Subject: Small harvester head for thinning, 150 a year

We build forestry attachments and sell them through dealers to farmers and small thinning contractors. We want a stroke harvester head with two feed rolls, for light cranes on tractors and small excavators. It must fell, delimb, measure length and cross-cut.

It should fell stems up to 270 mm and delimb up to 220 mm. A cut tree in its grip may weigh 500 kg. We want at least 18 kN of delimbing push at 180 bar, and a roll feed of at least 1.7 m/s. Closed, it may be 1.1 m wide, to pass between standing trees. It may be 1.7 m high including its rotator, and weigh 400 kg with it.

The crane gives 180 bar, sagging to 160 when it is busy, and 80 l/min. It has half-inch pressure and return hoses, a quarter-inch drain, and two double-acting services of its own. Electrical supply is 24 V, 10 A, with a CAN bus. The head hangs from a swinging link that fits a 74 mm fork with a 25 mm pin.

It works outdoors all year in rain, snow, bark and resin. Saw chain shot must be guarded to ISO 11837. An owner must be able to change bar and chain in the wood with ordinary hand tools.

We plan 150 heads a year. Parts and labour should stay below 11,000 euros, since our buyers compare us with second-hand machines.

We have fabrication, machining, painting and assembly in house. Regular suppliers do castings, forgings, plastics and rubber moulding, heat treatment, plating, springs, gears, hydraulics and electronics.

## Design

**What a 500 kg tree and a stalled branch ask**

Two load cases size the head. In the first it stands upright and holds a 270 mm tree of 500 kg, whose weight lies well in front of the hanger. In the second it lies over the stem and a branch stalls the knives at full pressure. I put the back of the stem 222 mm in front of the main beam's axis, which leaves room for the roll arms. A 220 mm stem then has its centre 332 mm out and its front 442 mm out, and a branch may stall the slide at any point round it.

**A slide inside the beam**

The knives ride on a rectangular tube, 69.85 x 95.25 x 5 mm, inside a beam of 101.6 x 127 mm. The stroke cylinder lies inside both, out of reach of branches. A solid slide would weigh 47 kg against 11 kg for the tube, and its cylinder would hang outside.

The stroke is 500 mm. A 700 mm stroke would lengthen cylinder and beam by 200 mm and bring the height to 1,720 mm, over the limit.

A 40 mm bore pushes 1,257 mm² x 18 MPa = 22.6 kN, or 20.4 kN after a tenth for friction in the cylinder. A 32 mm bore gives only 14.5 kN.

Eight bronze pads guide the slide. At full stroke the upper and lower pads are 242 mm apart, so a stall at the stem's front loads them with 22.6 x 442 / 242 = 41 kN. That is about 18 MPa on an upper pad, which bears only on the flat of the tube's face. A 1.21 mm shim behind each pad leaves 0.75 mm of play across the slide, and other gauges take up tube tolerance and wear.

The tube is worked hardest by a branch that sits obliquely, 402 mm forward and 85 mm aside. Its 9.1 and 1.9 kN m together give about 280 MPa in S355. The two 15.88 mm cheeks that carry the knife carriage are worked harder. A branch at the stem's front would bring their necks to about 407 MPa, past yield; a cap welded along their tops brings that down to about 300 MPa.

**Holding and tilting the tree**

The tree pulls on the tilt axis with 4,905 N x 446 mm = 2.19 kN m. Upright, the tilt cylinder has a lever of 112 mm. At 160 bar, less a tenth, a 50 mm bore gives 3.18 kN m and leaves 0.99 kN m for the head's own overhang. A 40 mm bore gives 2.03 kN m, less than the tree alone asks.

The lower arms share one 50 mm cylinder, and a crossed link keeps them even. Two cylinders would need the link as well, so the cost aim decides for one. Toothed combs on the jaws and a ribbed post bite into the stem. I estimate 28 kN of total pressure on a thick stem. Holding it against the full stroke then asks a grip of 22.6 / 28 = 0.8 from the teeth.

**Rolls for speed, stroke for force**

Each roll is 240 mm across its teeth and sits directly on the keyed shaft of a 250 cm³ orbital motor. The motor's own bearings carry it, which saves a second bearing set. Two motors at 160 rpm take all 80 l/min and feed at 2.0 m/s. Motors of 315 cm³ would reach only 1.6 m/s.

The motors can pull 540 N m / 0.12 m = 4.5 kN per roll. The clamp gives each arm at least 530 N m. A thick stem may touch 164 mm from the pivot, where that presses with only 3.2 kN, so the rolls will probably slip before the motors stall. The stroke then takes over.

**A saw that parks under the beam**

The saw has a 14 inch bar and 0.404 inch chain. It swings 70 degrees about a 10 cm³ motor that drives the sprocket directly. The chain's tip runs 472 mm from the axis, and the far side of a 270 mm stem lies at 447 mm.

Parked, the bar lies diagonally in a box under the beam. Parked straight out to the side, it would make the head 1,162 mm wide.

A 90 mm spool beside the sprocket catches a chain that jumps off. Three 26 mm holes in the sole let a socket reach the sprocket screw and both bar bolts.

**Plate, tube and wear steel**

At 150 heads a year and this price, cast or forged frames would carry patterns or dies for many different shapes. I use laser-cut and bent plate, sawn tube and turned bosses, welded in jigs. This asks for flat outlines, few bend radii and bores finished after welding, so that they line up.

S355 is the general steel. Blades, jaws, combs, post and roll ribs are 450 HB wear steel, as are the knife and arm plates that a stall twists. Where it is welded, it is preheated first. Main pins are 25 mm 42CrMo4 in flanged bronze bushes with grease nipples.

**Six valves on the head**

Valves on the carrier would need two lines each for stroke, knives, arms, roll clamp and rolls, besides those of the saw, all looping past the rotator. I put six solenoid valves on one aluminium block under the hood, so only pressure, return, drain and the tilt's two lines come down. The crane's own services turn the rotator and work the tilt. A falling tree drives oil out of the tilt cylinder's bore side against the crane's closed valve. A 10 m tree turns at up to 1.7 rad/s, which makes 1,963 mm² x 155 mm x 1.7 /s = 0.52 l/s, or 31 l/min. So a relief valve for 40 l/min must come in the box, set to 210 bar, which leaves 40 bar for losses below the cylinder's 250; those of the quarter-inch lines are still to be worked out. The valve isn't in the model yet. The dealer is to fit it at the crane's tip, between the tilt's bore-side hose and the return, and the manual must forbid felling without it. When it has opened, the cylinder's rod side is left partly empty, and the head could swing back up with the slide run out. So the manual must have the driver tilt down until that side is full before he uses the stroke. Check valves hold the grip, and accumulators let knives and rolls follow the taper.

Hoses run down inside the hanger and loop under the tilt tube. The saw's lines go round the outside in a spiral guard. The stroke hoses lose an estimated 22 bar at full speed.

Six coils at 1.25 A, with the tilt lock and oil pump at 0.8 A each, draw 9.1 A. A sprung toothed wheel under the knife carriage drives the length encoder.

The hanger's top plate stands over the carriage, so the slide may run out only once the head has tilted 45 degrees. Two sensors and a normally closed valve in the tilt cylinder enforce this.

Rotator, cylinders, motors, valves, bar, chain and sensors are bought.

**Putting it together**

Weldments are finished and bushed first. Then come tank, lower arms, saw and roll arms. The slide goes into the beam from above with its cylinder. Knives and measuring wheel follow, then the equipped hanger, hoses, guard, hood and rotator. Worn upper pads come out upward with the slide run out. Four screws free the hood.

**Check against the brief**

- Felling 270 mm: met. The open lower arms leave about 310 mm and the chain tip has 25 mm to spare.
- Delimbing 220 mm: the stem fits; quality of cut to be tested. Above about 200 mm the rolls push the stem outward and the knives must keep it in; the force this takes has to be calculated. Tops under about 50 mm go by the stroke alone.
- 500 kg tree: tilt torque met upright, 3.18 against 2.19 kN m plus the head's overhang. The rest would hold all 346 kg at 0.29 m in front of the axis, and most of the head lies nearer. Once a tall tree leans, its height adds leverage. The spare 0.99 kN m is used up before its centre has moved 0.99 / 4.905 = 0.2 m. Even 250 bar on the longest lever, 155 mm, gives only 49.1 kN x 0.155 m = 7.6 kN m, enough for 1.55 m, so the cylinder can't lower such a tree under control. It must fall freely, clear of people, and how head and crane take that is to be tested. The relief valve to be added at the crane's tip must let the cylinder yield before anything bursts. Grip and the hanger's strength to be tested.
- 18 kN push: missed over part of the stroke. The cylinder gives 20.4 kN when pushing slowly and about 17.9 kN at full speed. Near full stroke the loaded pads, at a friction of 0.1, take some 4 kN of that. The carriage's strength under an off-centre stall is to be tested. Before release the stroke cylinder needs a 45 mm bore, the largest that fits inside the tube. At full speed near full stroke even that gives only 1,590 mm² x 15.8 MPa x 0.9 = 22.6 kN, less about 4.9 kN in the pads, or 17.7 kN. So the stroke hoses must be wider too, and the push there must still be checked. A stall then loads the slide 45² / 40² = 1.27 times as hard, so tube and cheeks need a stronger steel, as there is no room for a thicker tube, and the lower arms a firmer grip. Welds gain no fatigue strength from better steel, so theirs needs its own sum. The model still has the 40 mm bore and the present hoses, steels and grip.
- Feed of 1.7 m/s: 2.0 m/s before motor leakage; to be tested under load.
- Width 1.1 m: met, about 925 mm with the rolls open.
- Height 1.7 m: met, 1,520 mm.
- Mass 400 kg: met. The budget is 313 kg with rotator; my estimate of the build is 346 kg, a tenth over that budget.
- Oil supply: met, though the rolls use all 80 l/min. Electrical supply: met at 20 °C, since 9.1 A for coils, tilt lock and pump leaves 0.9 A for board and sensors. Missed in frost: at -10 °C cold copper draws 9.1 x 1.13 = 10.3 A, so the controller must allow only five coils at once. CAN: wired, in the supply cable. Crane hoses and link: met, with G1/2 for pressure and return, G1/4 for the drain, and ears 74 mm apart for a 25 mm pin.
- Length measuring: fitted, accuracy to be tested.
- ISO 11837 and weather: to be tested.
- Bar and chain change: met, with sockets through the sole.
- 150 a year: the processes need no dedicated dies; capacity to be confirmed.
- 11,000 euros: not costed; parts and labour must be priced before release.

design.py (build123d, millimetres) builds the pieces and their assembly, and ends with product, the parts list, where each made piece names the folder of its shop programs. Its other words: bodies: what moves as one, the first standing still; joins: how the copies of a body hold; joints: a tree, each at 0 in the pose drawn; stops: copies that meet at the end of a range; loops: pins that close a linkage; springs: their two ends; cables: drawn only; order: each copy with the way it comes from, and how far; show: about six seconds of the product at work; stands: false if it is held, hung or bolted down; mounted: what a wall, door or bench holds; yearly: how many are made in a year; spec: the ratings, loads, sizes and flows of such a product; drives: what moves each axis; tools: tool points with their payload. Part 1 of 5:

FILE: design.py
"""Stroke harvester head with two feed rolls. z runs along the stem, x across the head, y from the tree (minus) to the hood."""

import math
from collections import namedtuple

from build123d import *


def polar(radius, angle, centre=(0, 0)):
    return (centre[0] + radius * math.cos(math.radians(angle)), centre[1] + radius * math.sin(math.radians(angle)))


def both_sides(half):
    """The corners of the right half, from the front backward, and their mirror images."""
    return [*half, *[(-c[0], *c[1:]) for c in half[::-1] if c[0]]]


# ---------------------------------------------------------------- stock and fits
T1, T3, T5, T6, T8, T10, T13, T16, T19 = 1.21, 3.04, 4.76, 6.35, 7.94, 9.53, 12.7, 15.88, 19.05
SHEET_BEND, STRAP_BEND, PLATE_BEND = 4, 10, 18  # inside radii
FIT_UP = 0.2  # gap between pieces that are welded
PLAY, BUSH_PLAY = 0.06, 0.04  # off the shaft, in running fits; a main pivot's bush adds to it
PRESS, SAW_PRESS, CLOSE_IN, BEARING_PRESS = 0.07, 0.09, 0.8, 0.01  # a bush's bore closes in by this share of its press
END_PLAY, BOSS_PLAY = 0.5, 1  # along a pin; in a welded fork
LOCK_WASHER = (13.5, 8.7, 2.5)  # M8, DIN 25201: outside, bore, thickness
CLEAR = {3: 3.4, 4: 4.5, 5: 5.5, 6: 6.6, 8: 9, 10: 11, 12: 13.5}
COARSE = {3: 0.5, 4: 0.7, 5: 0.8, 6: 1, 8: 1.25, 10: 1.5, 12: 1.75}
G14, G38, G12 = (13.16, 1.337), (16.66, 1.337), (20.96, 1.814)  # ISO 228 pipe threads: diameter, pitch
SENSOR_THREAD, GLAND_THREAD, M20_FINE, FILLER_THREAD = (12, 1), (16, 1.5), (20, 1.5), (30, 1.5)

# ---------------------------------------------------------------- pivots
PIN_D, EYE_D, WHEEL_PIN_D = 25, 20, 12
BOSS_D, BOSS_BORE = 41.275, 28.575
BUSH_D, BUSH_L, BUSH_FLANGE_D, BUSH_FLANGE = 30, 25, 40, 2
PIN_SLOT_DEEP, PIN_SLOT_W, PIN_TOP, PIN_TAIL = 4, 5.5, 9.5, 1
KEEPER_W, KEEPER_SCREW, KEEPER_END = 28, 26, 39
PIN_HEAD, PIN_HEAD_OVER, PIN_TIP = 4, 6, 5
CLIPS = {25: (23.9, 30, 1.2), 20: (19, 23.6, 1.2), 12: (9, 18.5, 1.1)}  # DIN 471, the smallest DIN 6799; by shaft: groove, outside, thickness
CLIP_GROOVE = 1.3
RING_D, RING_L = 34.925, 19.5
FORK_GAP = 52
SPACER_D, SPACER_BORE = 38.1, 25.4
LINK_BUSH_D, LINK_BUSH_PRESS, ARM_BUSH_L, ROLL_BUSH_L = 23, 0.04, 15, 10  # wrapped bushes ISO 3547

# ---------------------------------------------------------------- beam and slide
STEM_BACK = -222  # where the stem lies against the head
SOLE_T, DECK_TOP = T6, 157
DECK_Z = DECK_TOP - T8
BEAM_W, BEAM_D, BEAM_WALL, BEAM_R, BEAM_TOP = 101.6, 127, 6.35, 12, 1000
TUBE_W, TUBE_D, TUBE_WALL, TUBE_R, TUBE_Z, TUBE_TOP = 69.85, 95.25, 5, 10, 206, 1112
STROKE = 500
STROKE_PIN_Z, STROKE_EYE_Z = 185, 1038
STROKE_PORT_X, STROKE_PORT_D, STROKE_DOUBLER_R = 18, 21, 22
PAD_W, PAD_L, PAD_SCREW_X, PAD_PEG_HOLE, PAD_SINK, PAD_GROOVE = 76, 50, 18, 8.2, 1.5, (9.525, 1.5)
MOUTH_L, MOUTH_SLOT = 80, (54, 18)
GUIDE_Z, GUIDE_PLAY, GUIDE_SCREW = 995, 1.4, (5, 16)
LOWER_PAD_Z, UPPER_PAD_Z = TUBE_Z + PAD_L / 2 + 1, BEAM_TOP - PAD_L / 2 - 1
STROKE_SENSOR_Y, STROKE_SENSOR_Z = 32, (LOWER_PAD_Z - 10, LOWER_PAD_Z + STROKE + 10)  # they see a lower pad 15 before each end
SENSOR_BOX_AT, SENSOR_BOX_SIZE, SENSOR_BOX_SCREWS = (34, 320), (126, 30, 19), (-57, 57)
SENSOR_BOX_PORTS = [17 * (k - 2.5) for k in range(6)]

# ---------------------------------------------------------------- saw box; u runs along the parked bar, v behind it
SAW_AXIS, SAW_PARK, SAW_SWING = (-312, -366), 45, 70


def saw_xy(u, v):
    return polar(v, SAW_PARK + 90, polar(u, SAW_PARK, SAW_AXIS))


BOX_END, BOX_BACK, BOX_REAR, WALL_JOINT, BOX_R = -120, 205, 72, 20, 60
BOX_KNEE = polar((BOX_REAR - saw_xy(0, BOX_BACK)[1]) / math.sin(math.radians(SAW_PARK)), SAW_PARK, saw_xy(0, BOX_BACK))
BOX_CORNERS = [(*saw_xy(BOX_END, BOX_BACK), BOX_R), (*BOX_KNEE, BOX_R)]
SHOE_CORNERS = [(62, BOX_REAR, 30), (250, -135, 60), (244, -362, 70), (175, -411)]
SHOE_INSIDE = [(168, -402), (171, -292, 100), (84, -226, 100)]
BOX_RIM = [saw_xy(BOX_END, 0), *BOX_CORNERS, *SHOE_CORNERS, *SHOE_INSIDE]
SAW_WALL_PATH = [saw_xy(BOX_END, 0), *BOX_CORNERS, (WALL_JOINT, BOX_REAR)]
SHOE_WALL_PATH = [(WALL_JOINT, BOX_REAR), *SHOE_CORNERS]
DECK_LOBE = 68
DECK_FRONT = [(-92, -228, 110), (*saw_xy(100, -54), 12), (*saw_xy(100, 14), 8), saw_xy(30, 14), saw_xy(-10, -DECK_LOBE + 2), (*saw_xy(-52, -64), 30)]
SOLE_FRONT = [(-50, -160, 110), (*saw_xy(130, -30), 200), (*saw_xy(10, -52), 100), (*saw_xy(-72, -40), 40)]
SOCKET_HOLE = 26  # in the sole, for the socket that changes the sprocket and the bar
DECK_WINDOW = [(-245, -52, 15), (-80, -52, 15), (-80, 42, 15), (-151, 42, 15)]
WINDOW_W, WINDOW_H, WINDOW_Z, WINDOW_FIRST, WINDOW_PITCH, WINDOWS, END_WINDOW = 52, 58, 54, 285, 86, 5, 50  # the windows end below the plane of the chain
GUARD_SCREW_Z, GUARD_SCREWS_V, GUARD_SCREWS_U, GUARD_HOLE = 136, (24, 110), (-20, 170), 7
GUARD_FOOT, GUARD_KNEE, GUARD_TOP, GUARD_EAVE, GUARD_NOSE = 124, 164, 365, -42, 70
GUARD_FRONT_V = (4, 60, 0, 90)  # at the foot, the eave, the point of the roof and its nose
GUARD_BACK_END, GUARD_ROOF_END = 212, 50
CATCHER_D, CATCHER_HUB_D, CATCHER_L, CATCHER_T, CATCHER_SPIGOT = 90, 40, 54, 9, 1.5

# ---------------------------------------------------------------- saw unit
SAW_HUB_D, SAW_HUB_BORE, SAW_FLANGE_D, SAW_FLANGE_T, SAW_BOLT_R = 70, 50, 120, 10, 50
SAW_BUSH_D, SAW_BUSH_FLANGE_D, SAW_COLLAR = 76, 86, 9.5
SAW_CLIP = (67, 80, 2.5)  # DIN 471 70: groove, outside, thickness
HOLDER_Z, HOLDER_R, HOLDER_POST_R, HOLDER_TAPER, HOLDER_NOSE = 120, 52, 82, (64, 104), (140, 7)
TAIL_ANGLE, TAIL_R, TAIL_HALF = 238, 72, 12
DOG_D, DOG_L, DOG_ANGLES = 22.225, 26, (194, 214, 234)
BAR_SCREWS_U, BAR_SEAT_U, BAR_SEAT_HALF, BAR_SLOT = (65, 111), (54, 126), 28, 70
OIL_HOLE, OIL_WAY_D = (97, 19), 5  # by the run of the chain that leaves the sprocket
TENSION_AT, TENSION_TRAVEL, TENSION_DOG_D, TENSION_NOSE = (sum(BAR_SCREWS_U) / 2, -17), 14, 12, (6, 5)
BAR_T, BAR_TAIL, BAR_NOSE, BAR_NOSE_R, SPROCKET_R, CHAIN_W, CHAIN_T, CHAIN_GAUGE = 5.4, 48, 432, 34, 38, 6, 7, 2  # 14 inch bar, 0.404 inch chain
BAR_Z = HOLDER_Z - T19 - BAR_T / 2
CUTTER_PITCH, CUTTER_L, CUTTER_H = 41, 14, 3
SPROCKET_T, SAW_SHAFT_D, SAW_KEY = 12, 20, (6, 12.5)  # DIN 6885: width, and height over the axis
SAW_MOTOR_Z, SAW_MOTOR_D, SAW_MOTOR_H, SAW_MOTOR_FLANGE, SAW_NOSE_L = DECK_TOP + SAW_FLANGE_T, 80, 122, 12, 56
SAW_BLOCK_X, SAW_BLOCK_Y, SAW_BLOCK_H, SAW_BLOCK_BOLTS = (-38.1, 31.75), (-30, 122), 38.1, ((-24, -20), (18, -20), (-3, 24))
SAW_BLOCK_PORTS_X, SAW_BLOCK_PORT_Z, SAW_BLOCK_TAP_Y = (-21, 15), 21, 68  # pressure, return
SAW_SEAL, SAW_SEAL_SET = (22, 2), 0.75  # O-ring: bore and cord
REDUCER_L, REGULATOR_L, SAW_DRAIN = 44, 34, (46, 100)  # the drain port: off the motor's axis, and over its flange
SAW_ANCHOR, SAW_RAM_Z, SHOULDER_D = (-266, -100), DECK_TOP + 20, 16  # ISO 7379 16 x M12
SAW_SENSOR_U = 134
TANK_Z, TANK_TOP, TANK_FRONT, TANK_REAR, TANK_RIGHT, TANK_LEFT, TANK_CHAMFER = DECK_TOP, 330, -70, 62, -65, -268, 96
TANK_FEET = ((-282, -62), (-130, -84))
FILLER_AT, FILLER_D, FILLER_L, PUMP_AT = (-146, 14), 38.1, 18, (-200, -46)  # the pump draws from the corner that is low both upright and tilted

# ---------------------------------------------------------------- lower arms, shut
ARM_PIVOT, ARM_MID, ARM_GRIP, ARM_OPEN = (200, -178), 255, BEAM_W, 77
ARM_BRACKET_Z = 332
ARM_BRACKET = [(0, -216, 80), (125, -256, 40), (238, -232, 45), (246, -138, 36), (78, -66, 30), (78, 10, 10)]
ARM_BRACKET_TOP = ARM_BRACKET_Z + T19
WEB_FOOT, WEB_HEAD, WEB_TOE = -180, -120, 8
POST_W, POST_BACK, POST_SCREWS = 56, STEM_BACK + T19, (16, -16)
POST_GROOVES, POST_PITCH, POST_GROOVE_W, POST_GROOVE_DEEP = 10, 12.7, 9.525, 7
ARM_LEVER_R, ARM_LEVER_ANGLE, ARM_LINK_R, ARM_LINK_ANGLE = 70, 55, 70, 203
LOBE_R, HUB_LOBE_R = 20, 32
JAW_CENTRE, JAW_R, JAW_FROM = (-200, 200), 250, -63.5
JAW_SEAT_FROM = 8  # degrees from the root; up to there the jaw stands on the plate
JAW_SEAT_CORNER = polar(JAW_R, JAW_FROM - JAW_SEAT_FROM, JAW_CENTRE)
JAW_ROWS = [(0, T10, 46), (JAW_SEAT_FROM, T10, 46), (9, -6, 46), (17, -2, 46), (25, -8, 46), (33, -3, 46), (39, -18, 42), (41, -2, 40), (50, 0, 24)]  # degrees from the root, lower and upper edge
COMB_ROOT, COMB_TOOTH, COMB_TEETH, COMB_PITCH, COMB_FROM, COMB_LAND = 5, 6, 12, 3, 14, 0.2  # pitch, start and land in degrees
ARM_BACK_CENTRE, ARM_BACK_R, ARM_BACK_FROM = (-176, 184), 264, -50.5
ARM_BACK_ROWS = [(0, 0, ARM_GRIP - 2 * T10), (6, 0, ARM_GRIP - 2 * T10), (17, 0, 37), (44, 0, 30), (60, 0, 12)]
ARM_PLATE = [(28, -22), (-160, -100), (-303, -39), (-280, 0), JAW_SEAT_CORNER]
ARM_LINK_EYE_R, LINK_EYE_R, LINK_WAIST = 24, 18, 11

# ---------------------------------------------------------------- knife carriage and knives, shut
KNIFE_PIVOT, KNIFE_OPEN = (117, -147), 95
CARRIAGE_Z, KNIFE_GAP = 800, 106
KNIFE_STEP = KNIFE_GAP + T13
CARRIAGE_TOP_Z = CARRIAGE_Z + 2 * KNIFE_STEP
CARRIAGE_TOP = CARRIAGE_TOP_Z + T13
CARRIAGE_REAR, CARRIAGE_BACK_W = -76, 70
CARRIAGE_PLATE = [(0, -212, 80), (72, -221, 20), (144, -168, 26), (140, -118, 24), (50, CARRIAGE_REAR - T8, 10)]
SPINE_W, SPINE_D, SPINE_R, SPINE_Y = 63.5, 38.1, 9, -186
FIXED_APEX, FIXED_ANGLE, FIXED_WING, FIXED_BEND = -218, 30, 136, 25
FIXED_Z, FIXED_TOP, FIXED_TIP = 1042, 1130, 1074
FIXED_OUTSIDE = FIXED_APEX + T8 / math.cos(math.radians(FIXED_ANGLE))
CARRIAGE_TOP_PLATE = [(0, FIXED_OUTSIDE, FIXED_BEND + T8), polar(134, -FIXED_ANGLE, (0, FIXED_OUTSIDE)), (*polar(134, -FIXED_ANGLE, (10, FIXED_OUTSIDE + 17)), 5), (116, -205, 60), (145, -165, 24), (140, -104, 14), (60, CARRIAGE_REAR, 10)]
KNIFE_BACKING = (62, 132, 42, 10)  # from and to along the wing, height at each
EDGE_ANGLE, EDGE_LAND = 30, 1
CHEEK_REAR, CHEEK_FRONT, CHEEK_Z, CAP_KNEE, CAP_FALL, CAP_FRONT, CAP_BEND = 60, -228, 1004, -135, 12, -206, 20
WING_RISE, WING_RUN, WING_REAR, WING_FRONT = 48, 44, -140, (-225, -250)
KNIFE_GRIP, KNIFE_LEVER_R, KNIFE_LEVER_ANGLE = 82, 55, 45
KNIFE_MID = CARRIAGE_Z + T13 + KNIFE_GAP / 2 + KNIFE_STEP  # of the right knife; the left one lies a step lower
BLADE_CENTRE, BLADE_R, BLADE_FROM = (-167, 100), 195, -55
BLADE_ROWS = [(0, -6, 88), (16, -6, 88), (72, -6, 24)]
KNIFE_BACK_CENTRE, KNIFE_BACK_R, KNIFE_BACK_FROM = (-156, 64), 179, -28.5
KNIFE_BACK_ROWS = [(0, 0, KNIFE_GRIP - 2 * T10), (30, 0, KNIFE_GRIP - 2 * T10), (84, 0, 8)]
KNIFE_PLATE = [(30, -11), (-125, -138), (-291, -65), (-270, -20), (-70, -40), (-52, -58), (-28, 12)]
KNIFE_EAR = [(30, -11), (-14, -62), (-76, -100), (-80, -60), (-60, -50), (-52, -58), (-28, 12)]

# ---------------------------------------------------------------- measuring wheel; its arm is drawn in y and z about the pivot
WHEEL_PIVOT, WHEEL_OFFSET, WHEEL_SWING = (-195, 785), (-37, -43), 60
WHEEL_W, WHEEL_MODULE, WHEEL_RIBS = 66, 4, 18
JOURNAL_D, BEARING_D, BEARING_W, BEARING_X = 15, 32, 9, 37  # bearing 6002 with rubber seals
WHEEL_LUG_X, WHEEL_LUG_R, WHEEL_LUG_W = 50, 13, 40
WHEEL_ARM_X = WHEEL_LUG_X + T8 + END_PLAY
CUP_D, CUP_X, CUP_BORE, CUP_HOLE = 50.8, 35, 31, 26
CROSS_BAR_AT, CROSS_BAR_D = (17, -40), 15.875
WHEEL_ARM_R, WHEEL_NOSE = 31, -20
ENCODER_SIZE, ENCODER_L, ENCODER_FOOT, ENCODER_SCREWS = 32, 60, 5, 23
MAGNET_D, MAGNET_L, GLUE_GAP, CARRIER_D, CARRIER_SPIGOT = 10, 3, 0.1, 14, (8, 8)
COIL_WIRE, COIL_R, COIL_TURNS, COIL_PITCH, COIL_LEG, COIL_PRELOAD = 5, 11, 16, 5.6, 48, 45

# ---------------------------------------------------------------- roll unit; an arm is drawn about its pivot, with its roll pointing to -y
ROLL_PIVOT, ROLL_Z, ROLL_TOE, ROLL_OPEN, ROLL_SHUT = (105, -154), 542, 8, 10, 44
ROLL_FLOOR_Z, ROLL_ROOF_Z = 400, 668
ROLL_FLOOR = [(0, -216, 80), (60, -224, 20), (142, -186, 28), (140, -112, 28), (78, -66, 30), (78, -10, 10)]
ROLL_ROOF = [(0, -214, 80), (100, -230, 14), (132, -190, 30), (150, -150, 40), (232, -126, 16), (226, -76, 10), (78, -66, 10), (78, -10, 10)]
RAIL = [(18, 0), (46, 0), (40, 156, 60), (88, 240, 20), (88, ROLL_ROOF_Z - ROLL_FLOOR_Z - T10), (10, ROLL_ROOF_Z - ROLL_FLOOR_Z - T10), (20, 170, 100)]
STOP_X, STOP_W, STOP_SCREWS_X, STOP_SCREW_Y, STOP_FRONT, STOP_BACK, STOP_DROP, STOP_BEND = 204, 52, (191, 217), -112, -126, -73, 50, 12
HOOP_AT, HOOP_R, HOOP_LEG, HOOP_ROD = (116, -92), 30, 44, 7.938
ROLL_ARM_GAP = 206
ROLL_LINK_R, ROLL_LINK_ANGLES = 42, (252, 120)
CLAMP_LEVER_R, CLAMP_LEVER_ANGLE, CLAMP_SKEW = 64, 73, 10  # the left ears are welded on further back and the right ones further forward, so that the barrel clears its boss
ROLL_X, MOTOR_PLATE_Y, MOTOR_PLATE_X, MOTOR_PLATE_SCREWS = 114, -38, (44, 192), (84, 144)
MOTOR_PLATE_DOWELS, DOWEL_D, DOWEL_L = (58, 164), 10, 24
MOTOR_PILOT, MOTOR_PCD, MOTOR_FLANGE, MOTOR_FLANGE_T = 82.55, 106.4, 104, 16  # SAE A, four bolts
MOTOR_D, MOTOR_L, MOTOR_SHAFT_D, MOTOR_SHAFT_L, MOTOR_KEY = 96, 118, 32, 56, (10, 19, 50)  # key DIN 6885: width, height over the axis, length
MOTOR_PORTS = (62, 96)
STRAP_GAP, STRAP_X, STRAP_Y, STRAP_STAY, STRAP_HOLE = 108, (126, 218), (40, 98), (170, 190), 16
ROLL_D, ROLL_L, ROLL_REAR, ROLL_CONE, ROLL_END_D, ROLL_END_HOLE = 240, 152, -64, 100, 147, 80
RIBS, RIB_ROOT, RIB_TEETH, TOOTH_H, RING_OD, RING_ID, RING_AT, DISC_AT = 22, 86, 9, 5, 228, 150, 46, 94
HUB_D, HUB_AT, HUB_L, HUB_SEAT_D, HUB_POCKET_D, HUB_POCKET, CAP_PCD = 101.6, 70, 72, 96, 42, 14, 58

# ---------------------------------------------------------------- tilt, hanger and hood
TILT_TUBE_D, TILT_Z, TILT_RANGE = 50.8, 480, 100
TILT_Y = BEAM_D / 2 + TILT_TUBE_D / 2
TILT_LEVER_R, TILT_LEVER_ANGLE, TILT_ANCHOR = 155, -40, (170, 1000)
TILT_LOBE_R, ANCHOR_LOBE_R, TILT_FOOT, TILT_RIB, ANCHOR_STRUT = 24, 21, 130, (8, 50, 104), (-27, 13)
TILT_SENSOR_R, TILT_SENSOR_ANGLE, TILT_SENSOR_X, TILT_TAB_R, TILT_TAB_FOOT = 48, -60, 109, 12, 45  # it sees the hanger from 45 degrees of tilt on
TILT_LOCK_AT, TILT_LOCK_WAY = 50, (0, -1, -1)  # along the barrel, and out of it
HANGER_X, HANGER_FRONT, HANGER_REAR, HANGER_SHOULDER, HANGER_LEAN, HANGER_TOP_Z = 135, 148, 263, 1023, 26, 1152
HANGER_KNEES, HANGER_FOOT_R, HANGER_HOLE, HANGER_SLOT = (640, 600), 36, (972, 178, 20), (1104, 148, 76, 30, -52)
HANGER_TOP_W, HANGER_NOSE_R, HANGER_BROW, BACK_Z = 150, 48, 42, 606
HANGER_TOP = HANGER_TOP_Z + T16
BACK_WINDOW = [(48, 745, 10), (112, 745, 10), (112, 1016, 30), (72, 1110, 10), (48, 1110, 10)]
BRACE_Z, BRACE_FRONT, BRACE_REAR = 1021, 133, 168
SLEEVE_D, SLEEVE_BORE, SLEEVE_TOP, ROTATOR_PIN_Z, ROTATOR_PIN_ANGLE = 69.85, 49.6, 1250, 1222, -45
GUSSET_L, GUSSET_H = 104, 56
SMALL_BULKHEADS_AT, LARGE_BULKHEADS_AT, SUPPLY_AT = ((-2, 222), (8, 194), (-28, 240)), ((46, 228), (49, 191)), (-44, 208)  # tilt and the saw's drain; pressure and return; the cable
HOSE_CLAMP_H, HOSE_CLAMP_W, HOSE_PITCH = 29, 30, 23
SIDE_CLAMP_AT, SIDE_CLAMP_HOSES = (181, 590), (16, 16, 13, 13, 16)  # y and z; rolls, stroke, lower arms, roll arms, rolls
TWIN_CLAMP_AT, TWIN_CLAMP_HOSES = (77, 625), (13, 13)  # x and z; knives
BUFFER_D, BUFFER_H, BUFFER_Y = 50, 33, 44
ROTATOR_SHAFT_D, ROTATOR_SHAFT_Z, ROTATOR_PORT_Z, ROTATOR_Z = 49.5, 1186, 1270, 1292
ROTATOR_BODY = [(36, 0), (52, 6), (78, 52), (82, 52), (82, 58), (78, 58), (78, 112), (92, 112), (92, 130)]
ROTATOR_EAR_Z, ROTATOR_EAR_R, ROTATOR_EAR_GAP, ROTATOR_EAR_T = 196, 32, 74, 18
ROTATOR_INLETS = [(x, y) for x in (-74, 74) for y in (-18, 18)]  # two to turn it, two that pass through to the tilt
HOOD_X, HOOD_FRONT, HOOD_EAVE, HOOD_REAR, HOOD_TOP, HOOD_Z, HOOD_R = HANGER_X + T3 + 0.1, HANGER_REAR + 1, 378, 464, 1140, 602, 135
HOOD_LOW_SCREW, HOOD_HIGH_SCREW, TAB_R = (715, 249), (72, 297), 15  # z and y; up the slope and y

# ---------------------------------------------------------------- valves and controller
BLOCK_W, BLOCK_L, BLOCK_Z, STATION_FIRST, STATION_PITCH, STATIONS = 76.2, 372, 742, 40, 48, 6
CETOP_PORT_D, CETOP_AB, CETOP_PT, CETOP_BOLTS = 7.5, 8.75, 10.4, ((-21.5, -15.5), (19, -16.25), (19, 16.25), (-21.5, 15.5))  # ISO 4401-03
GALLERY_X, GALLERY_DEPTHS, GALLERY_LEAN, INLET_AT = 12.5, (36, 58), 10, (350, 314)
PORT_SIZES = {G14: (14, 8), G38: (14, 10), G12: (18, 12)}  # a work port's depth under the valves, and the bore of its passage
BLOCK_SCREWS = ((-30, 64), (30, 64), (-30, 208), (12, 350))
VALVE_L, VALVE_W, VALVE_H, COIL_D, COIL_L = 70, 45, 48, 44, 62
SANDWICH_L, SANDWICH_H, ROLL_STATION, GRIP_STATIONS = 90, 40, 1, (2, 5, 3)  # stations from below: saw, rolls, roll arms, lower arms, stroke, knives
ACCUMULATOR_D, ACCUMULATOR_L, ACCUMULATOR_STUD, ACCUMULATORS_AT = 74, 104, 18, ((23, -86), (73, -28))  # roll arms, knives; in y and z from the foot of the valves' face
ACCUMULATOR_SCREWS, ACCUMULATOR_LOBE_R = ((-36, 11), (-12, 11)), 22
CASE_L, CASE_W, CASE_H, CASE_WALL, CASE_FLOOR, CASE_R, CASE_Z = 215.9, 101.6, 50, 4, 4, 10, 662
CASE_POST, CASE_FEET_X, CASE_LEDGE, GASKET_T, LID_SPACER = 8, 98, 6, 1.5, (10, 5.3, 1)  # a washer ISO 7089 M5 at each screw sets the foam's squeeze
BOARD_L, BOARD_W, BOARD_T, BOARD_HOLES = 174, 86, 1.6, (164, 76)
GLANDS_X, GLAND_H, TERMINAL_Y, HEADER_H = (-76, -53, 53, 76), 38, 20, 10

# ---------------------------------------------------------------- cylinders: bore, rod, outside, shortest, stroke, from the base eye to the bore, and bore and width of each eye
Ram = namedtuple("Ram", "bore rod outside shortest stroke cap base_eye rod_eye")
RAM_NECK, RAM_PISTON, RAM_NOSE, RAM_PORT, EYE_WALL = 26, 20, 24, 6, 7  # each port lies RAM_PORT beyond the piston's travel
STROKE_RAM = Ram(40, 22, 50, STROKE_EYE_Z - STROKE_PIN_Z, STROKE, 34, (PIN_D, 86), (PIN_D, 58))
TILT_RAM = Ram(50, 25, 60, 385, 236, 76, (PIN_D, 50), (PIN_D, 50))
KNIFE_RAM = Ram(40, 22, 50, 194, 83, 42, (PIN_D, 44), (EYE_D, 22))
ARM_RAM = Ram(50, 25, 60, 305, 176, 52, (EYE_D, 42), (EYE_D, 42))
CLAMP_RAM = Ram(35, 20, 45, 207, 104, 40, (EYE_D, FORK_GAP - 1), (EYE_D, FORK_GAP - 1))  # its end stops the empty rolls before their teeth meet
SAW_RAM = Ram(25, 14, 35, 207, 96, 44, (SHOULDER_D, 39), (SHOULDER_D, 20))
BAR_PRESSURE = 180


# ================================================================ sketches and features
UP = (Align.CENTER, Align.CENTER, Align.MIN)
DOWN = (Align.CENTER, Align.CENTER, Align.MAX)


def outline(corners):
    """A polygon; a third number rounds that corner."""
    with BuildSketch() as sketch:
        Polygon(*[c[:2] for c in corners], align=None)
        for x, y, radius in (c for c in corners if len(c) > 2):
            fillet(sketch.vertices().sort_by_distance((x, y, 0))[0], radius)
    return sketch.sketch


def lobes(circles):
    """The outline that a belt takes round circles (x, y, radius), given anticlockwise."""
    normals = []
    for a, b in zip(circles, [*circles[1:], circles[0]]):
        normals.append(math.degrees(math.atan2(b[1] - a[1], b[0] - a[0]) - math.acos((a[2] - b[2]) / math.dist(a[:2], b[:2]))))
    with BuildSketch() as sketch:
        with BuildLine():
            for k, (here, onward) in enumerate(zip(circles, [*circles[1:], circles[0]])):
                if here[2]:
                    CenterArc(here[:2], here[2], normals[k - 1], (normals[k] - normals[k - 1]) % 360)
                Line(polar(here[2], normals[k], here), polar(onward[2], normals[k], onward))
        make_face()
    return sketch.sketch


def finger(points):
    """An arc through the first three points, closed by straight lines through the others."""
    with BuildSketch() as sketch:
        with BuildLine():
            ThreePointArc(*points[:3])
            Polyline(*points[2:], points[0])
        make_face()
    return sketch.sketch


def sector(centre, radius, start, sweep):
    """A slice of a circle, clockwise from the angle start."""
    with BuildSketch() as sketch:
        with BuildLine():
            CenterArc(centre, radius, start - sweep, sweep)
            Polyline(polar(radius, start, centre), centre, polar(radius, start - sweep, centre))
        make_face()
    return sketch.sketch


def turned(profile):
    """The half section (radius, z) of a round piece."""
    return Plane.XZ * outline(profile)


def tube_profile(outside, bore, length, edge=0.5):
    r, b = outside / 2, bore / 2
    return [(b + edge, 0), (r - edge, 0), (r, edge), (r, length - edge), (r - edge, length), (b + edge, length), (b, length - edge), (b, edge)]


def holes(diameter, *places):
    with Locations(*places):
        Hole(diameter / 2)


def bore(at, along, diameter, depth, point=False):
    """A blind hole, flat or with a drill's point."""
    tip = diameter / 2 / math.tan(math.radians(59)) * point
    section = turned([(0, 0), (diameter / 2, 0), (diameter / 2, depth), (0, depth + tip)])
    revolve(Plane(at, z_dir=along) * section, Axis(at, along), mode=Mode.SUBTRACT)


def tap_drill(diameter, pitch):
    core = diameter - pitch
    return round(core + 0.01, 1) if core <= 13 else round(core * 2) / 2


def tapped(at, along, diameter, depth, pitch=None):
    """A blind tapped hole; its core is drilled three pitches deeper."""
    pitch = pitch or COARSE[diameter]
    bore(at, along, diameter, depth)
    bore(at, along, tap_drill(diameter, pitch), depth + 3 * pitch, point=True)


class Bend(namedtuple("Bend", "start angle radius thickness")):
    """A bend across a blank, from x = start on; a positive angle folds up."""

    @property
    def k(self):
        return 0.38 if self.radius <= self.thickness else 0.43 if self.radius <= 3 * self.thickness else 0.5

    @property
    def end(self):
        return self.start + math.radians(abs(self.angle)) * (self.radius + self.k * self.thickness)


def develop(path, thickness):
    """The length of the blank, and its bends, for a strip whose left face follows path (x, y, radius of that face)."""
    headings = [math.atan2(b[1] - a[1], b[0] - a[0]) for a, b in zip(path, path[1:])]
    reach, setback, bends = 0, 0, []
    for k, corner in enumerate(path[1:-1]):
        angle = (math.degrees(headings[k] - headings[k + 1]) + 180) % 360 - 180
        tangent = corner[2] * math.tan(math.radians(abs(angle) / 2))
        start = reach + math.dist(path[k][:2], corner[:2]) - setback - tangent
        bends.append(Bend(start, angle, corner[2] - thickness * (angle > 0), thickness))
        reach, setback = bends[-1].end, tangent
    return reach + math.dist(path[-2][:2], path[-1][:2]) - setback, bends


def flats(bends):
    """Where each flat of a blank lies once it is bent."""
    places = [Location()]
    for bend in bends:
        hinge = Pos(bend.start, 0, bend.radius + bend.thickness if bend.angle > 0 else -bend.radius)
        places.append(places[-1] * hinge * Rot(0, -bend.angle, 0) * hinge.inverse() * Pos(bend.start - bend.end, 0, 0))
    return places


def fold(blank, bends):
    """Extrudes the flats of a blank and revolves its bends."""
    far, thickness = 3000, bends[0].thickness
    band = lambda a, b: blank & Face(Wire.make_polygon([(a, -far), (b, -far), (b, far), (a, far)]))
    for place, a, b in zip(flats(bends), [-far, *(bend.end for bend in bends)], [*(bend.start for bend in bends), far]):
        extrude([place * face for face in band(a, b).faces()], thickness, dir=Plane(place).z_dir)
    for place, bend in zip(flats(bends), bends):
        box = band(bend.start + 0.1, bend.end - 0.1).bounding_box()
        section = Face(Wire.make_polygon([(bend.start, y, z) for y, z in ((box.min.Y, 0), (box.max.Y, 0), (box.max.Y, thickness), (box.min.Y, thickness))]))
        hinge = Axis((bend.start, 0, bend.radius + thickness if bend.angle > 0 else -bend.radius), (0, -math.copysign(1, bend.angle), 0))
        revolve(place * section, hinge.located(place), abs(bend.angle))


def bevel_slope(rise):
    """How steeply a knife's bevel falls across an edge that rises so much along it."""
    return math.sqrt(math.tan(math.radians(EDGE_ANGLE)) ** -2 - rise ** 2)


def roll_up(centre, radius, start, rows, thickness, edged=False):
    """A rolled strip that runs clockwise from the angle start. rows: degrees along it, lower edge, upper edge; edged bevels the upper one."""
    low, high = min(r[1] for r in rows), max(r[2] for r in rows)
    radial = lambda angle: Plane((*centre, 0), x_dir=(*polar(1, start - angle), 0), z_dir=(*polar(1, start - angle - 90), 0))
    inner, outer = radius - 2, radius + thickness + 2
    revolve(radial(0) * outline([(radius, low), (radius + thickness, low), (radius + thickness, high), (radius, high)]), Axis((*centre, 0), (0, 0, -1)), rows[-1][0])
    below = lambda z: [(inner, low - 5), (outer, low - 5), (outer, z), (inner, z)]
    for a, b in zip(rows, rows[1:]):
        fall = (outer - radius - EDGE_LAND) * bevel_slope((b[2] - a[2]) / math.radians(b[0] - a[0]) / (radius + thickness / 2)) if edged else 0
        above = lambda z: [(inner, z), *[(radius + EDGE_LAND, z)] * edged, (outer, z - fall), (outer, high + 5), (inner, high + 5)]
        for k, scrap, uncut in ((1, below, low), (2, above, None if edged else high)):
            if not a[k] == b[k] == uncut:
                steps = max(3, math.ceil((b[0] - a[0]) / 7))
                loft([radial(a[0] + (b[0] - a[0]) * i / steps) * outline(scrap(a[k] + (b[k] - a[k]) * i / steps)) for i in range(steps + 1)], mode=Mode.SUBTRACT)


def other_hand(make, plane=Plane.YZ):
    shape = make()
    with BuildPart() as piece:
        mirror(shape, plane)
    return piece.part


def beam_notch():
    with BuildSketch() as sketch:
        with Locations((0, BEAM_D / 2)):
            RectangleRounded(BEAM_W + 2 * FIT_UP, 2 * BEAM_D, BEAM_R)
    return sketch.sketch


def pair(point):
    return [(point[0], point[1]), (-point[0], point[1])]


# ================================================================ pivots
def boss_profile(outside, gap, stock=0):
    """stock: what is left in the bushes' seats until the boss has been welded in."""
    length = gap - 2 * BUSH_FLANGE - BOSS_PLAY
    r, seat, through, deep = outside / 2, BUSH_D / 2 - stock, BOSS_BORE / 2, BUSH_L + 1
    mouth = [(through, deep), (seat, deep), (seat, 1 + stock), (BUSH_D / 2 + 1, 0), (r - 1, 0), (r, 1)]
    return [*((x, z - length / 2) for x, z in mouth), *((x, length / 2 - z) for x, z in mouth[::-1])]


def boss(outside, gap):
    with BuildPart() as piece:
        revolve(turned(boss_profile(outside, gap)), Axis.Z)
        bore((outside / 2, 0, 0), (-1, 0, 0), 6, outside / 2)  # M6 for the grease nipple
    return piece.part


ARM_GAP = ARM_BRACKET_Z - DECK_TOP
ROLL_GAP = ROLL_ROOF_Z - ROLL_FLOOR_Z - T10
TILT_GAP = 2 * (HANGER_X - T8)


def make_knife_boss():
    return boss(BOSS_D, KNIFE_GAP)


def make_arm_boss():
    return boss(BOSS_D, ARM_GAP)


def make_roll_boss():
    return boss(BOSS_D, ROLL_GAP)


def make_tilt_tube():
    return boss(TILT_TUBE_D, TILT_GAP)


def bush_profile(inside, outside, flange_d, flange, length, press):
    b, r, f = (inside + CLOSE_IN * press) / 2, (outside + press) / 2, flange_d / 2
    return [(b + 0.5, -length), (r - 0.5, -length), (r, 1 - length), (r, 0), (f, 0), (f, flange), (b + 0.5, flange), (b, flange - 0.5), (b, 0.5 - length)]


BUSH = bush_profile(PIN_D + BUSH_PLAY, BUSH_D, BUSH_FLANGE_D, BUSH_FLANGE, BUSH_L, PRESS)


def make_bush():
    with BuildPart() as piece:
        revolve(turned(BUSH), Axis.Z)
    return piece.part


def main_pin_profile(reach):
    r, end = (PIN_D - PLAY) / 2, -reach - PIN_TAIL
    return [(0, end), (r - 1, end), (r, end + 1), (r, PIN_TOP - 1), (r - 1, PIN_TOP), (0, PIN_TOP)]


def main_pin(reach):
    with BuildPart() as piece:
        revolve(turned(main_pin_profile(reach)), Axis.Z)
        with Locations((PIN_D / 2 - PIN_SLOT_DEEP, 0, 0)):
            Box(PIN_D, 2 * PIN_D, PIN_SLOT_W, align=(Align.MIN, Align.CENTER, Align.MIN), mode=Mode.SUBTRACT)
    return piece.part


KNIFE_PIN_L = CARRIAGE_TOP - CARRIAGE_Z
ARM_PIN_L = ARM_BRACKET_TOP - DECK_Z
ROLL_PIN_L = ROLL_ROOF_Z + T10 - ROLL_FLOOR_Z
TILT_PIN_L = 2 * (HANGER_X + T10)
STROKE_PIN_L = BEAM_W + 2 * T10


def make_knife_pin():
    return main_pin(KNIFE_PIN_L)


def make_arm_pin():
    return main_pin(ARM_PIN_L)


def make_roll_pin():
    return main_pin(ROLL_PIN_L)


def make_tilt_pin():
    return main_pin(TILT_PIN_L)


def make_stroke_pin():
    return main_pin(STROKE_PIN_L)


def make_keeper():
    edge, half = PIN_D / 2 - PIN_SLOT_DEEP + 0.3, KEEPER_W / 2
    with BuildPart() as piece:
        extrude(outline([(edge, -half, 2), (KEEPER_END, -half, 10), (KEEPER_END, half, 10), (edge, half, 2)]), T5)
        holes(CLEAR[8], (KEEPER_SCREW, 0))
    return piece.part


def eye_pin_profile(diameter, grip):
    """A headed pin with a groove for its clip; z = 0 is the underside of the head."""
    r, head, groove, top = (diameter - PLAY) / 2, (diameter + PIN_HEAD_OVER) / 2, CLIPS[diameter][0] / 2, -grip - END_PLAY
    floor, end = top - CLIP_GROOVE, -grip - PIN_TIP
    return [(0, end), (r - 1, end), (r, end + 1), (r, floor), (groove, floor), (groove, top), (r, top), (r, 0), (head, 0), (head, PIN_HEAD - 1), (head - 1, PIN_HEAD), (0, PIN_HEAD)]


def eye_pin(diameter, grip):
    with BuildPart() as piece:
        revolve(turned(eye_pin_profile(diameter, grip)), Axis.Z)
    return piece.part


LINK_LIFT = 1  # a link runs this far clear of the plate beside it
LEVER_PIN = (EYE_D, KNIFE_GRIP)
LONG_PIN = (EYE_D, ARM_GRIP)
ROD_PIN = (PIN_D, TUBE_W + 2 * T16)
LINK_PIN = (EYE_D, ARM_GRIP + LINK_LIFT + T16)
FORK_PIN = (EYE_D, FORK_GAP + 2 * T10)
SHORT_PIN = (EYE_D, T10 + 2 * ROLL_BUSH_L + END_PLAY)
WHEEL_PIN = (WHEEL_PIN_D, 2 * (WHEEL_ARM_X + T6))
HEAVY_PIN = (PIN_D, SLEEVE_D)  # for the rotator and both eyes of the tilt cylinder


def make_lever_pin():
    return eye_pin(*LEVER_PIN)


def make_long_pin():
    return eye_pin(*LONG_PIN)


def make_rod_pin():
    return eye_pin(*ROD_PIN)


def make_link_pin():
    return eye_pin(*LINK_PIN)


def make_fork_pin():
    return eye_pin(*FORK_PIN)


def make_short_pin():
    return eye_pin(*SHORT_PIN)


def wheel_pin_profile():
    """No head, but a clip at each end; z = 0 is the outer face of one arm."""
    half = eye_pin_profile(*WHEEL_PIN)[:7]
    return [*half, *[(r, -WHEEL_PIN[1] - z) for r, z in half[::-1]]]


def make_wheel_pin():
    with BuildPart() as piece:
        revolve(turned(wheel_pin_profile()), Axis.Z)
    return piece.part


def make_heavy_pin():
    return eye_pin(*HEAVY_PIN)


EAR_RING = tube_profile(RING_D, EYE_D, RING_L)
SPACER_L = (KNIFE_GAP - KNIFE_RAM.base_eye[1] - BOSS_PLAY) / 2
SPACER = tube_profile(SPACER_D, SPACER_BORE, SPACER_L)


def make_ear_ring():
    with BuildPart() as piece:
        revolve(turned(EAR_RING), Axis.Z)
    return piece.part


def make_spacer():
    with BuildPart() as piece:
        revolve(turned(SPACER), Axis.Z)
    return piece.part


# ================================================================ main frame
ARM_KEEPER, ROLL_KEEPER, KNIFE_KEEPER = 150, 60, 90  # directions on the right side


def keeper_screws(pivot, angle):
    return pair(polar(KEEPER_SCREW, angle, pivot))


def four_faces(width, depth, z):
    """The middle of each face of a tube at a height; its x runs across the face, and its z points out of it."""
    return [Plane((width / 2 * x, depth / 2 * y, z), x_dir=(-y, x, 0), z_dir=(x, y, 0)) for x, y in ((1, 0), (0, 1), (-1, 0), (0, -1))]


PAD_SCREWS = pair((PAD_SCREW_X, 0))
UPPER_FACES, LOWER_FACES = four_faces(BEAM_W, BEAM_D, UPPER_PAD_Z), four_faces(TUBE_W, TUBE_D, LOWER_PAD_Z)
GREASED_FACES = [*UPPER_FACES, *four_faces(BEAM_W, BEAM_D, LOWER_PAD_Z + STROKE)]  # a nipple for each upper pad, and for each lower one at the end of the stroke
SLIDE_TAPS = [(face.from_local_coords(at), -face.z_dir) for face in LOWER_FACES for at in PAD_SCREWS]
BEAM_HOLES = [  # where, inward, diameter
    *[(face.from_local_coords(at), -face.z_dir, 8) for face in UPPER_FACES for at in PAD_SCREWS],
    *[(face.origin, -face.z_dir, 6) for face in GREASED_FACES],
    *[((side * STROKE_PORT_X, BEAM_D / 2, STROKE_PIN_Z), (0, -1, 0), STROKE_PORT_D) for side in (1, -1)],
    *[((BEAM_W / 2, STROKE_SENSOR_Y, z), (-1, 0, 0), SENSOR_THREAD[0]) for z in STROKE_SENSOR_Z],
    *[((BEAM_W / 2, SENSOR_BOX_AT[0], SENSOR_BOX_AT[1] + z), (-1, 0, 0), 4) for z in SENSOR_BOX_SCREWS],
]


def box_section(width, depth, wall, radius):
    with BuildSketch() as sketch:
        RectangleRounded(width, depth, radius)
        RectangleRounded(width - 2 * wall, depth - 2 * wall, radius - wall, mode=Mode.SUBTRACT)
    return sketch.sketch


def make_beam():
    with BuildPart() as piece:
        extrude(Plane.XY.offset(DECK_TOP) * box_section(BEAM_W, BEAM_D, BEAM_WALL, BEAM_R), BEAM_TOP - DECK_TOP)
        bore((BEAM_W / 2, 0, STROKE_PIN_Z), (-1, 0, 0), PIN_D, BEAM_W)
        for at, along, diameter in BEAM_HOLES:
            bore(at, along, diameter, BEAM_WALL + 1)
    return piece.part


def make_mouth_doubler():
    """Backs the beam's wall where the front or the rear upper pad bears on it."""
    with BuildPart() as piece:
        with BuildSketch():
            with Locations((0, BEAM_TOP - UPPER_PAD_Z)):
                RectangleRounded(PAD_W, MOUTH_L, 6, align=(Align.CENTER, Align.MAX))
            SlotOverall(*MOUTH_SLOT, mode=Mode.SUBTRACT)
        extrude(amount=T8)
    return piece.part


def doubler(radius):
    """Either side takes the keeper."""
    with BuildPart() as piece:
        extrude(lobes([(0, 0, radius), (KEEPER_SCREW, 0, 15)]), T10)
        holes(PIN_D, (0, 0))
        holes(8, (KEEPER_SCREW, 0))
    return piece.part


def make_stroke_doubler():
    return doubler(STROKE_DOUBLER_R)


SAW_BOLTS = [polar(SAW_BOLT_R, 45 + 90 * k) for k in range(4)]
DOG_HOLES = [polar(TAIL_R, angle, SAW_AXIS) for angle in DOG_ANGLES]
SAW_SENSOR = saw_xy(SAW_SENSOR_U, 0)
POST_HOLES = [(x, POST_BACK - T16 / 2) for x in POST_SCREWS]


def make_deck():
    with BuildPart() as piece:
        extrude(outline([*BOX_RIM, *DECK_FRONT]), T8)
        with Locations(SAW_AXIS):
            Cylinder(DECK_LOBE, T8, align=UP)
        extrude(outline(DECK_WINDOW), T8, mode=Mode.SUBTRACT)
        holes(SAW_HUB_D + 0.4, SAW_AXIS)
        holes(PIN_D, *pair(ARM_PIVOT))
        holes(8, *[(SAW_AXIS[0] + x, SAW_AXIS[1] + y) for x, y in SAW_BOLTS], *TANK_FEET)
        holes(CLEAR[10], *DOG_HOLES)
        holes(CLEAR[8], *POST_HOLES)
        holes(12, SAW_ANCHOR, SAW_SENSOR)
        holes(20, (0, 0))  # drains the beam
    return piece.part


def make_sole():
    with BuildPart() as piece:
        extrude(outline([*BOX_RIM, *SOLE_FRONT]), SOLE_T)
        holes(SOCKET_HOLE, *[saw_xy(u, 0) for u in (0, *BAR_SCREWS_U)])
    return piece.part


WALL_H = DECK_Z - SOLE_T
SAW_WALL_L, SAW_WALL_BENDS = develop(SAW_WALL_PATH, T6)
SHOE_WALL_L, SHOE_WALL_BENDS = develop(SHOE_WALL_PATH, T6)
SAW_WALL_SCREWS = [(x, GUARD_SCREW_Z - SOLE_T) for x in (*GUARD_SCREWS_V, *(SAW_WALL_BENDS[0].end + u - BOX_END - BOX_R for u in GUARD_SCREWS_U))]


def saw_wall_blank():
    with BuildSketch() as blank:
        Rectangle(SAW_WALL_L, WALL_H, align=Align.MIN)
        with Locations((END_WINDOW, WINDOW_Z), *[(WINDOW_FIRST + k * WINDOW_PITCH, WINDOW_Z) for k in range(WINDOWS)]):
            RectangleRounded(WINDOW_W, WINDOW_H, 8, mode=Mode.SUBTRACT)
        with Locations(*SAW_WALL_SCREWS):
            Circle(6 / 2, mode=Mode.SUBTRACT)
    return blank.sketch


def make_saw_wall():
    with BuildPart() as piece:
        fold(saw_wall_blank(), SAW_WALL_BENDS)
    return piece.part


def shoe_wall_blank():
    return outline([(0, 0), (SHOE_WALL_L, 0), (SHOE_WALL_L, WALL_H), (0, WALL_H)])


def make_shoe_wall():
    with BuildPart() as piece:
        fold(shoe_wall_blank(), SHOE_WALL_BENDS)
    return piece.part


def make_arm_bracket():
    with BuildPart() as piece:
        extrude(outline(both_sides(ARM_BRACKET)), T19)
        extrude(beam_notch(), T19, mode=Mode.SUBTRACT)
        holes(PIN_D, *pair(ARM_PIVOT))
        holes(8, *keeper_screws(ARM_PIVOT, ARM_KEEPER))
        holes(CLEAR[8], *POST_HOLES)
    return piece.part


def make_arm_web():
    """Drawn in y and z; two of them lead the stroke's thrust from the arm bracket into the beam's corners and the roll floor."""
    beam, top = -BEAM_D / 2, ROLL_FLOOR_Z
    with BuildPart() as piece:
        extrude(outline([(WEB_FOOT, ARM_BRACKET_TOP), (beam, ARM_BRACKET_TOP), (beam, top), (WEB_HEAD, top), (WEB_FOOT, ARM_BRACKET_TOP + WEB_TOE)]), T8)
    return piece.part


POST_L = ARM_GAP - FIT_UP
POST_TAPS = [((x, y, T16 / 2), (0, inward, 0)) for x in POST_SCREWS for y, inward in ((0, 1), (POST_L, -1))]
POST_GROOVES_Y = [ARM_MID - DECK_TOP + (k - POST_GROOVES / 2 - 0.5) * POST_PITCH for k in range(POST_GROOVES)]


def make_post():
    """Its ribs bite into the stem, and the combs of the shut jaws lie between them."""
    with BuildPart() as piece:
        Box(POST_W, POST_L, T16, align=(Align.CENTER, Align.MIN, Align.MIN))
        with Locations((0, POST_GROOVES_Y[0])):
            Box(POST_W, POST_GROOVES_Y[-1] - POST_GROOVES_Y[0], T19, align=(Align.CENTER, Align.MIN, Align.MIN))
        with Locations(*[(0, y, T19) for y in POST_GROOVES_Y]):
            Box(POST_W, POST_GROOVE_W, POST_GROOVE_DEEP, align=DOWN, mode=Mode.SUBTRACT)
        for at, along in POST_TAPS:
            tapped(at, along, 8, 15)
    return piece.part


def make_roll_floor():
    with BuildPart() as piece:
        extrude(outline(both_sides(ROLL_FLOOR)), T10)
        extrude(beam_notch(), T10, mode=Mode.SUBTRACT)
        holes(PIN_D, *pair(ROLL_PIVOT))
    return piece.part


STOP_SCREWS = [(side * x, STOP_SCREW_Y) for side in (1, -1) for x in STOP_SCREWS_X]


def make_roll_roof():
    with BuildPart() as piece:
        extrude(outline(both_sides(ROLL_ROOF)), T10)
        extrude(beam_notch(), T10, mode=Mode.SUBTRACT)
        holes(PIN_D, *pair(ROLL_PIVOT))
        holes(8, *keeper_screws(ROLL_PIVOT, ROLL_KEEPER))
        holes(CLEAR[8], *STOP_SCREWS)
    return piece.part


def make_stem_rail():
    with BuildPart() as piece:
        extrude(outline(RAIL), T8)
    return piece.part


def make_hose_guide():
    """A hoop on the roll roof; the knives' hoses run through it as the slide goes out."""
    with BuildPart() as piece:
        with BuildLine() as path:
            Line((-HOOP_R, 0), (-HOOP_R, HOOP_LEG))
            CenterArc((0, HOOP_LEG), HOOP_R, 180, -180)
            Line((HOOP_R, HOOP_LEG), (HOOP_R, 0))
        with BuildSketch(Plane((-HOOP_R, 0, 0), z_dir=(0, 1, 0))):
            Circle(HOOP_ROD / 2)
        sweep(path=path.wire())
    return piece.part

STOP_PATH = [(STOP_FRONT, 0), (STOP_BACK, 0, STOP_BEND + T8), (STOP_BACK, -STOP_DROP)]
STOP_L, STOP_BENDS = develop(STOP_PATH, T8)
STOP_HOLES = [(STOP_SCREW_Y - STOP_FRONT, x - STOP_X) for x in STOP_SCREWS_X]


def arm_stop_blank():
    with BuildSketch() as blank:
        RectangleRounded(STOP_L, STOP_W, 6, align=(Align.MIN, Align.CENTER))
        with Locations(*STOP_HOLES):
            Circle(8 / 2, mode=Mode.SUBTRACT)
    return blank.sketch


def make_arm_stop():
    """Catches a knock on the open roll arm; in work the cylinder reaches its own end first."""
    with BuildPart() as piece:
        fold(arm_stop_blank(), STOP_BENDS)
    return piece.part


TILT_EYE = polar(TILT_LEVER_R, TILT_LEVER_ANGLE)


def make_tilt_lever():
    """Drawn in y and z about the tilt axis; it saddles the tilt tube and stands on the beam."""
    beam = -TILT_TUBE_D / 2
    with BuildPart() as piece:
        extrude(lobes([(beam, -TILT_FOOT, 0), (TILT_RIB[2] - TILT_Y, -TILT_FOOT, 0), (*TILT_EYE, TILT_LOBE_R), (0, 0, 0), (beam, 0, 0)]), T10)
        holes(TILT_TUBE_D + 2 * FIT_UP, (0, 0))
        extrude(outline([(beam, -18), (0, -18), (0, 0), (beam, 0)]), T10, mode=Mode.SUBTRACT)
        holes(PIN_D, TILT_EYE)
    return piece.part


def make_tilt_rib():
    """Leads the push of the levers' feet into the corners of the beam."""
    over_side, front, rear = TILT_RIB
    with BuildPart() as piece:
        extrude(outline(both_sides([(BEAM_W / 2 + over_side, front, 2), (BEAM_W / 2 + over_side, rear, 20)])), T13)
        extrude(Rot(0, 0, 180) * beam_notch(), T13, mode=Mode.SUBTRACT)
    return piece.part


TILT_SENSOR = polar(TILT_SENSOR_R, TILT_SENSOR_ANGLE)


def make_sensor_tab():
    """Drawn in y and z about the tilt axis; it saddles the tilt tube."""
    feet = [(*polar(TILT_TUBE_D / 2 - 1, TILT_SENSOR_ANGLE + side * TILT_TAB_FOOT), 0) for side in (1, -1)]
    with BuildPart() as piece:
        extrude(lobes([(*TILT_SENSOR, TILT_TAB_R), *feet]), T6)
        holes(TILT_TUBE_D + 2 * FIT_UP, (0, 0))
        holes(SENSOR_THREAD[0], TILT_SENSOR)
    return piece.part


PAD_SCREW_HEAD = 2.24 * 6  # ISO 10642 M6
PAD_COUNTERSINK = PAD_SCREW_HEAD + 2 * PAD_SINK


def pad_blank():
    with BuildSketch() as blank:
        RectangleRounded(PAD_W, PAD_L, 4)
    return blank.sketch


def pegged_pad(thickness):
    with BuildPart() as piece:
        extrude(pad_blank(), thickness)
        holes(PAD_PEG_HOLE, *PAD_SCREWS)
        holes(8, (0, 0))  # for the grease
    return piece.part


def make_upper_pad():
    """The tips of two screws in the beam's wall peg it, so that it comes out upward when it is worn."""
    return pegged_pad(T8)


def make_pad_shim():
    """Its gauge is chosen at assembly, from 0.3 to 2.28 or none, to suit the tubes and later the wear; it leaves 0.3 to 0.8 of play across the slide."""
    return pegged_pad(T1)


def make_lower_pad():
    """Its groove takes grease, and clears the weld bead inside the beam."""
    with BuildPart() as piece:
        extrude(pad_blank(), T8)
        with Locations(*[(x, y, T8) for x, y in PAD_SCREWS]):
            CounterSinkHole(CLEAR[6] / 2, PAD_COUNTERSINK / 2, counter_sink_angle=90)
        with Locations((0, 0, T8)):
            Box(PAD_GROOVE[0], PAD_L, PAD_GROOVE[1], align=DOWN, mode=Mode.SUBTRACT)
    return piece.part


GUIDE_W, GUIDE_D = (side - 2 * TUBE_WALL - GUIDE_PLAY for side in (TUBE_W, TUBE_D))
GUIDE_WINDOW = (PIN_D + 2 * EYE_WALL + 2, STROKE_RAM.rod_eye[1] + 2)
GUIDE_TAPS = [((0, side * GUIDE_D / 2, T10 / 2), (0, -side, 0)) for side in (1, -1)]


def make_guide_collar():
    """Steadies the head of the stroke cylinder in the slide, so that its rod can't buckle; turned by a quarter, it passes over the rod's eye."""
    with BuildPart() as piece:
        with BuildSketch():
            RectangleRounded(GUIDE_W, GUIDE_D, TUBE_R - TUBE_WALL + 1)
            RectangleRounded(*GUIDE_WINDOW, 2, mode=Mode.SUBTRACT)
        extrude(amount=T10)
        holes(STROKE_RAM.outside + 0.4, (0, 0))
        for at, along in GUIDE_TAPS:
            bore(at, along, GUIDE_SCREW[0], GUIDE_D / 2)
    return piece.part
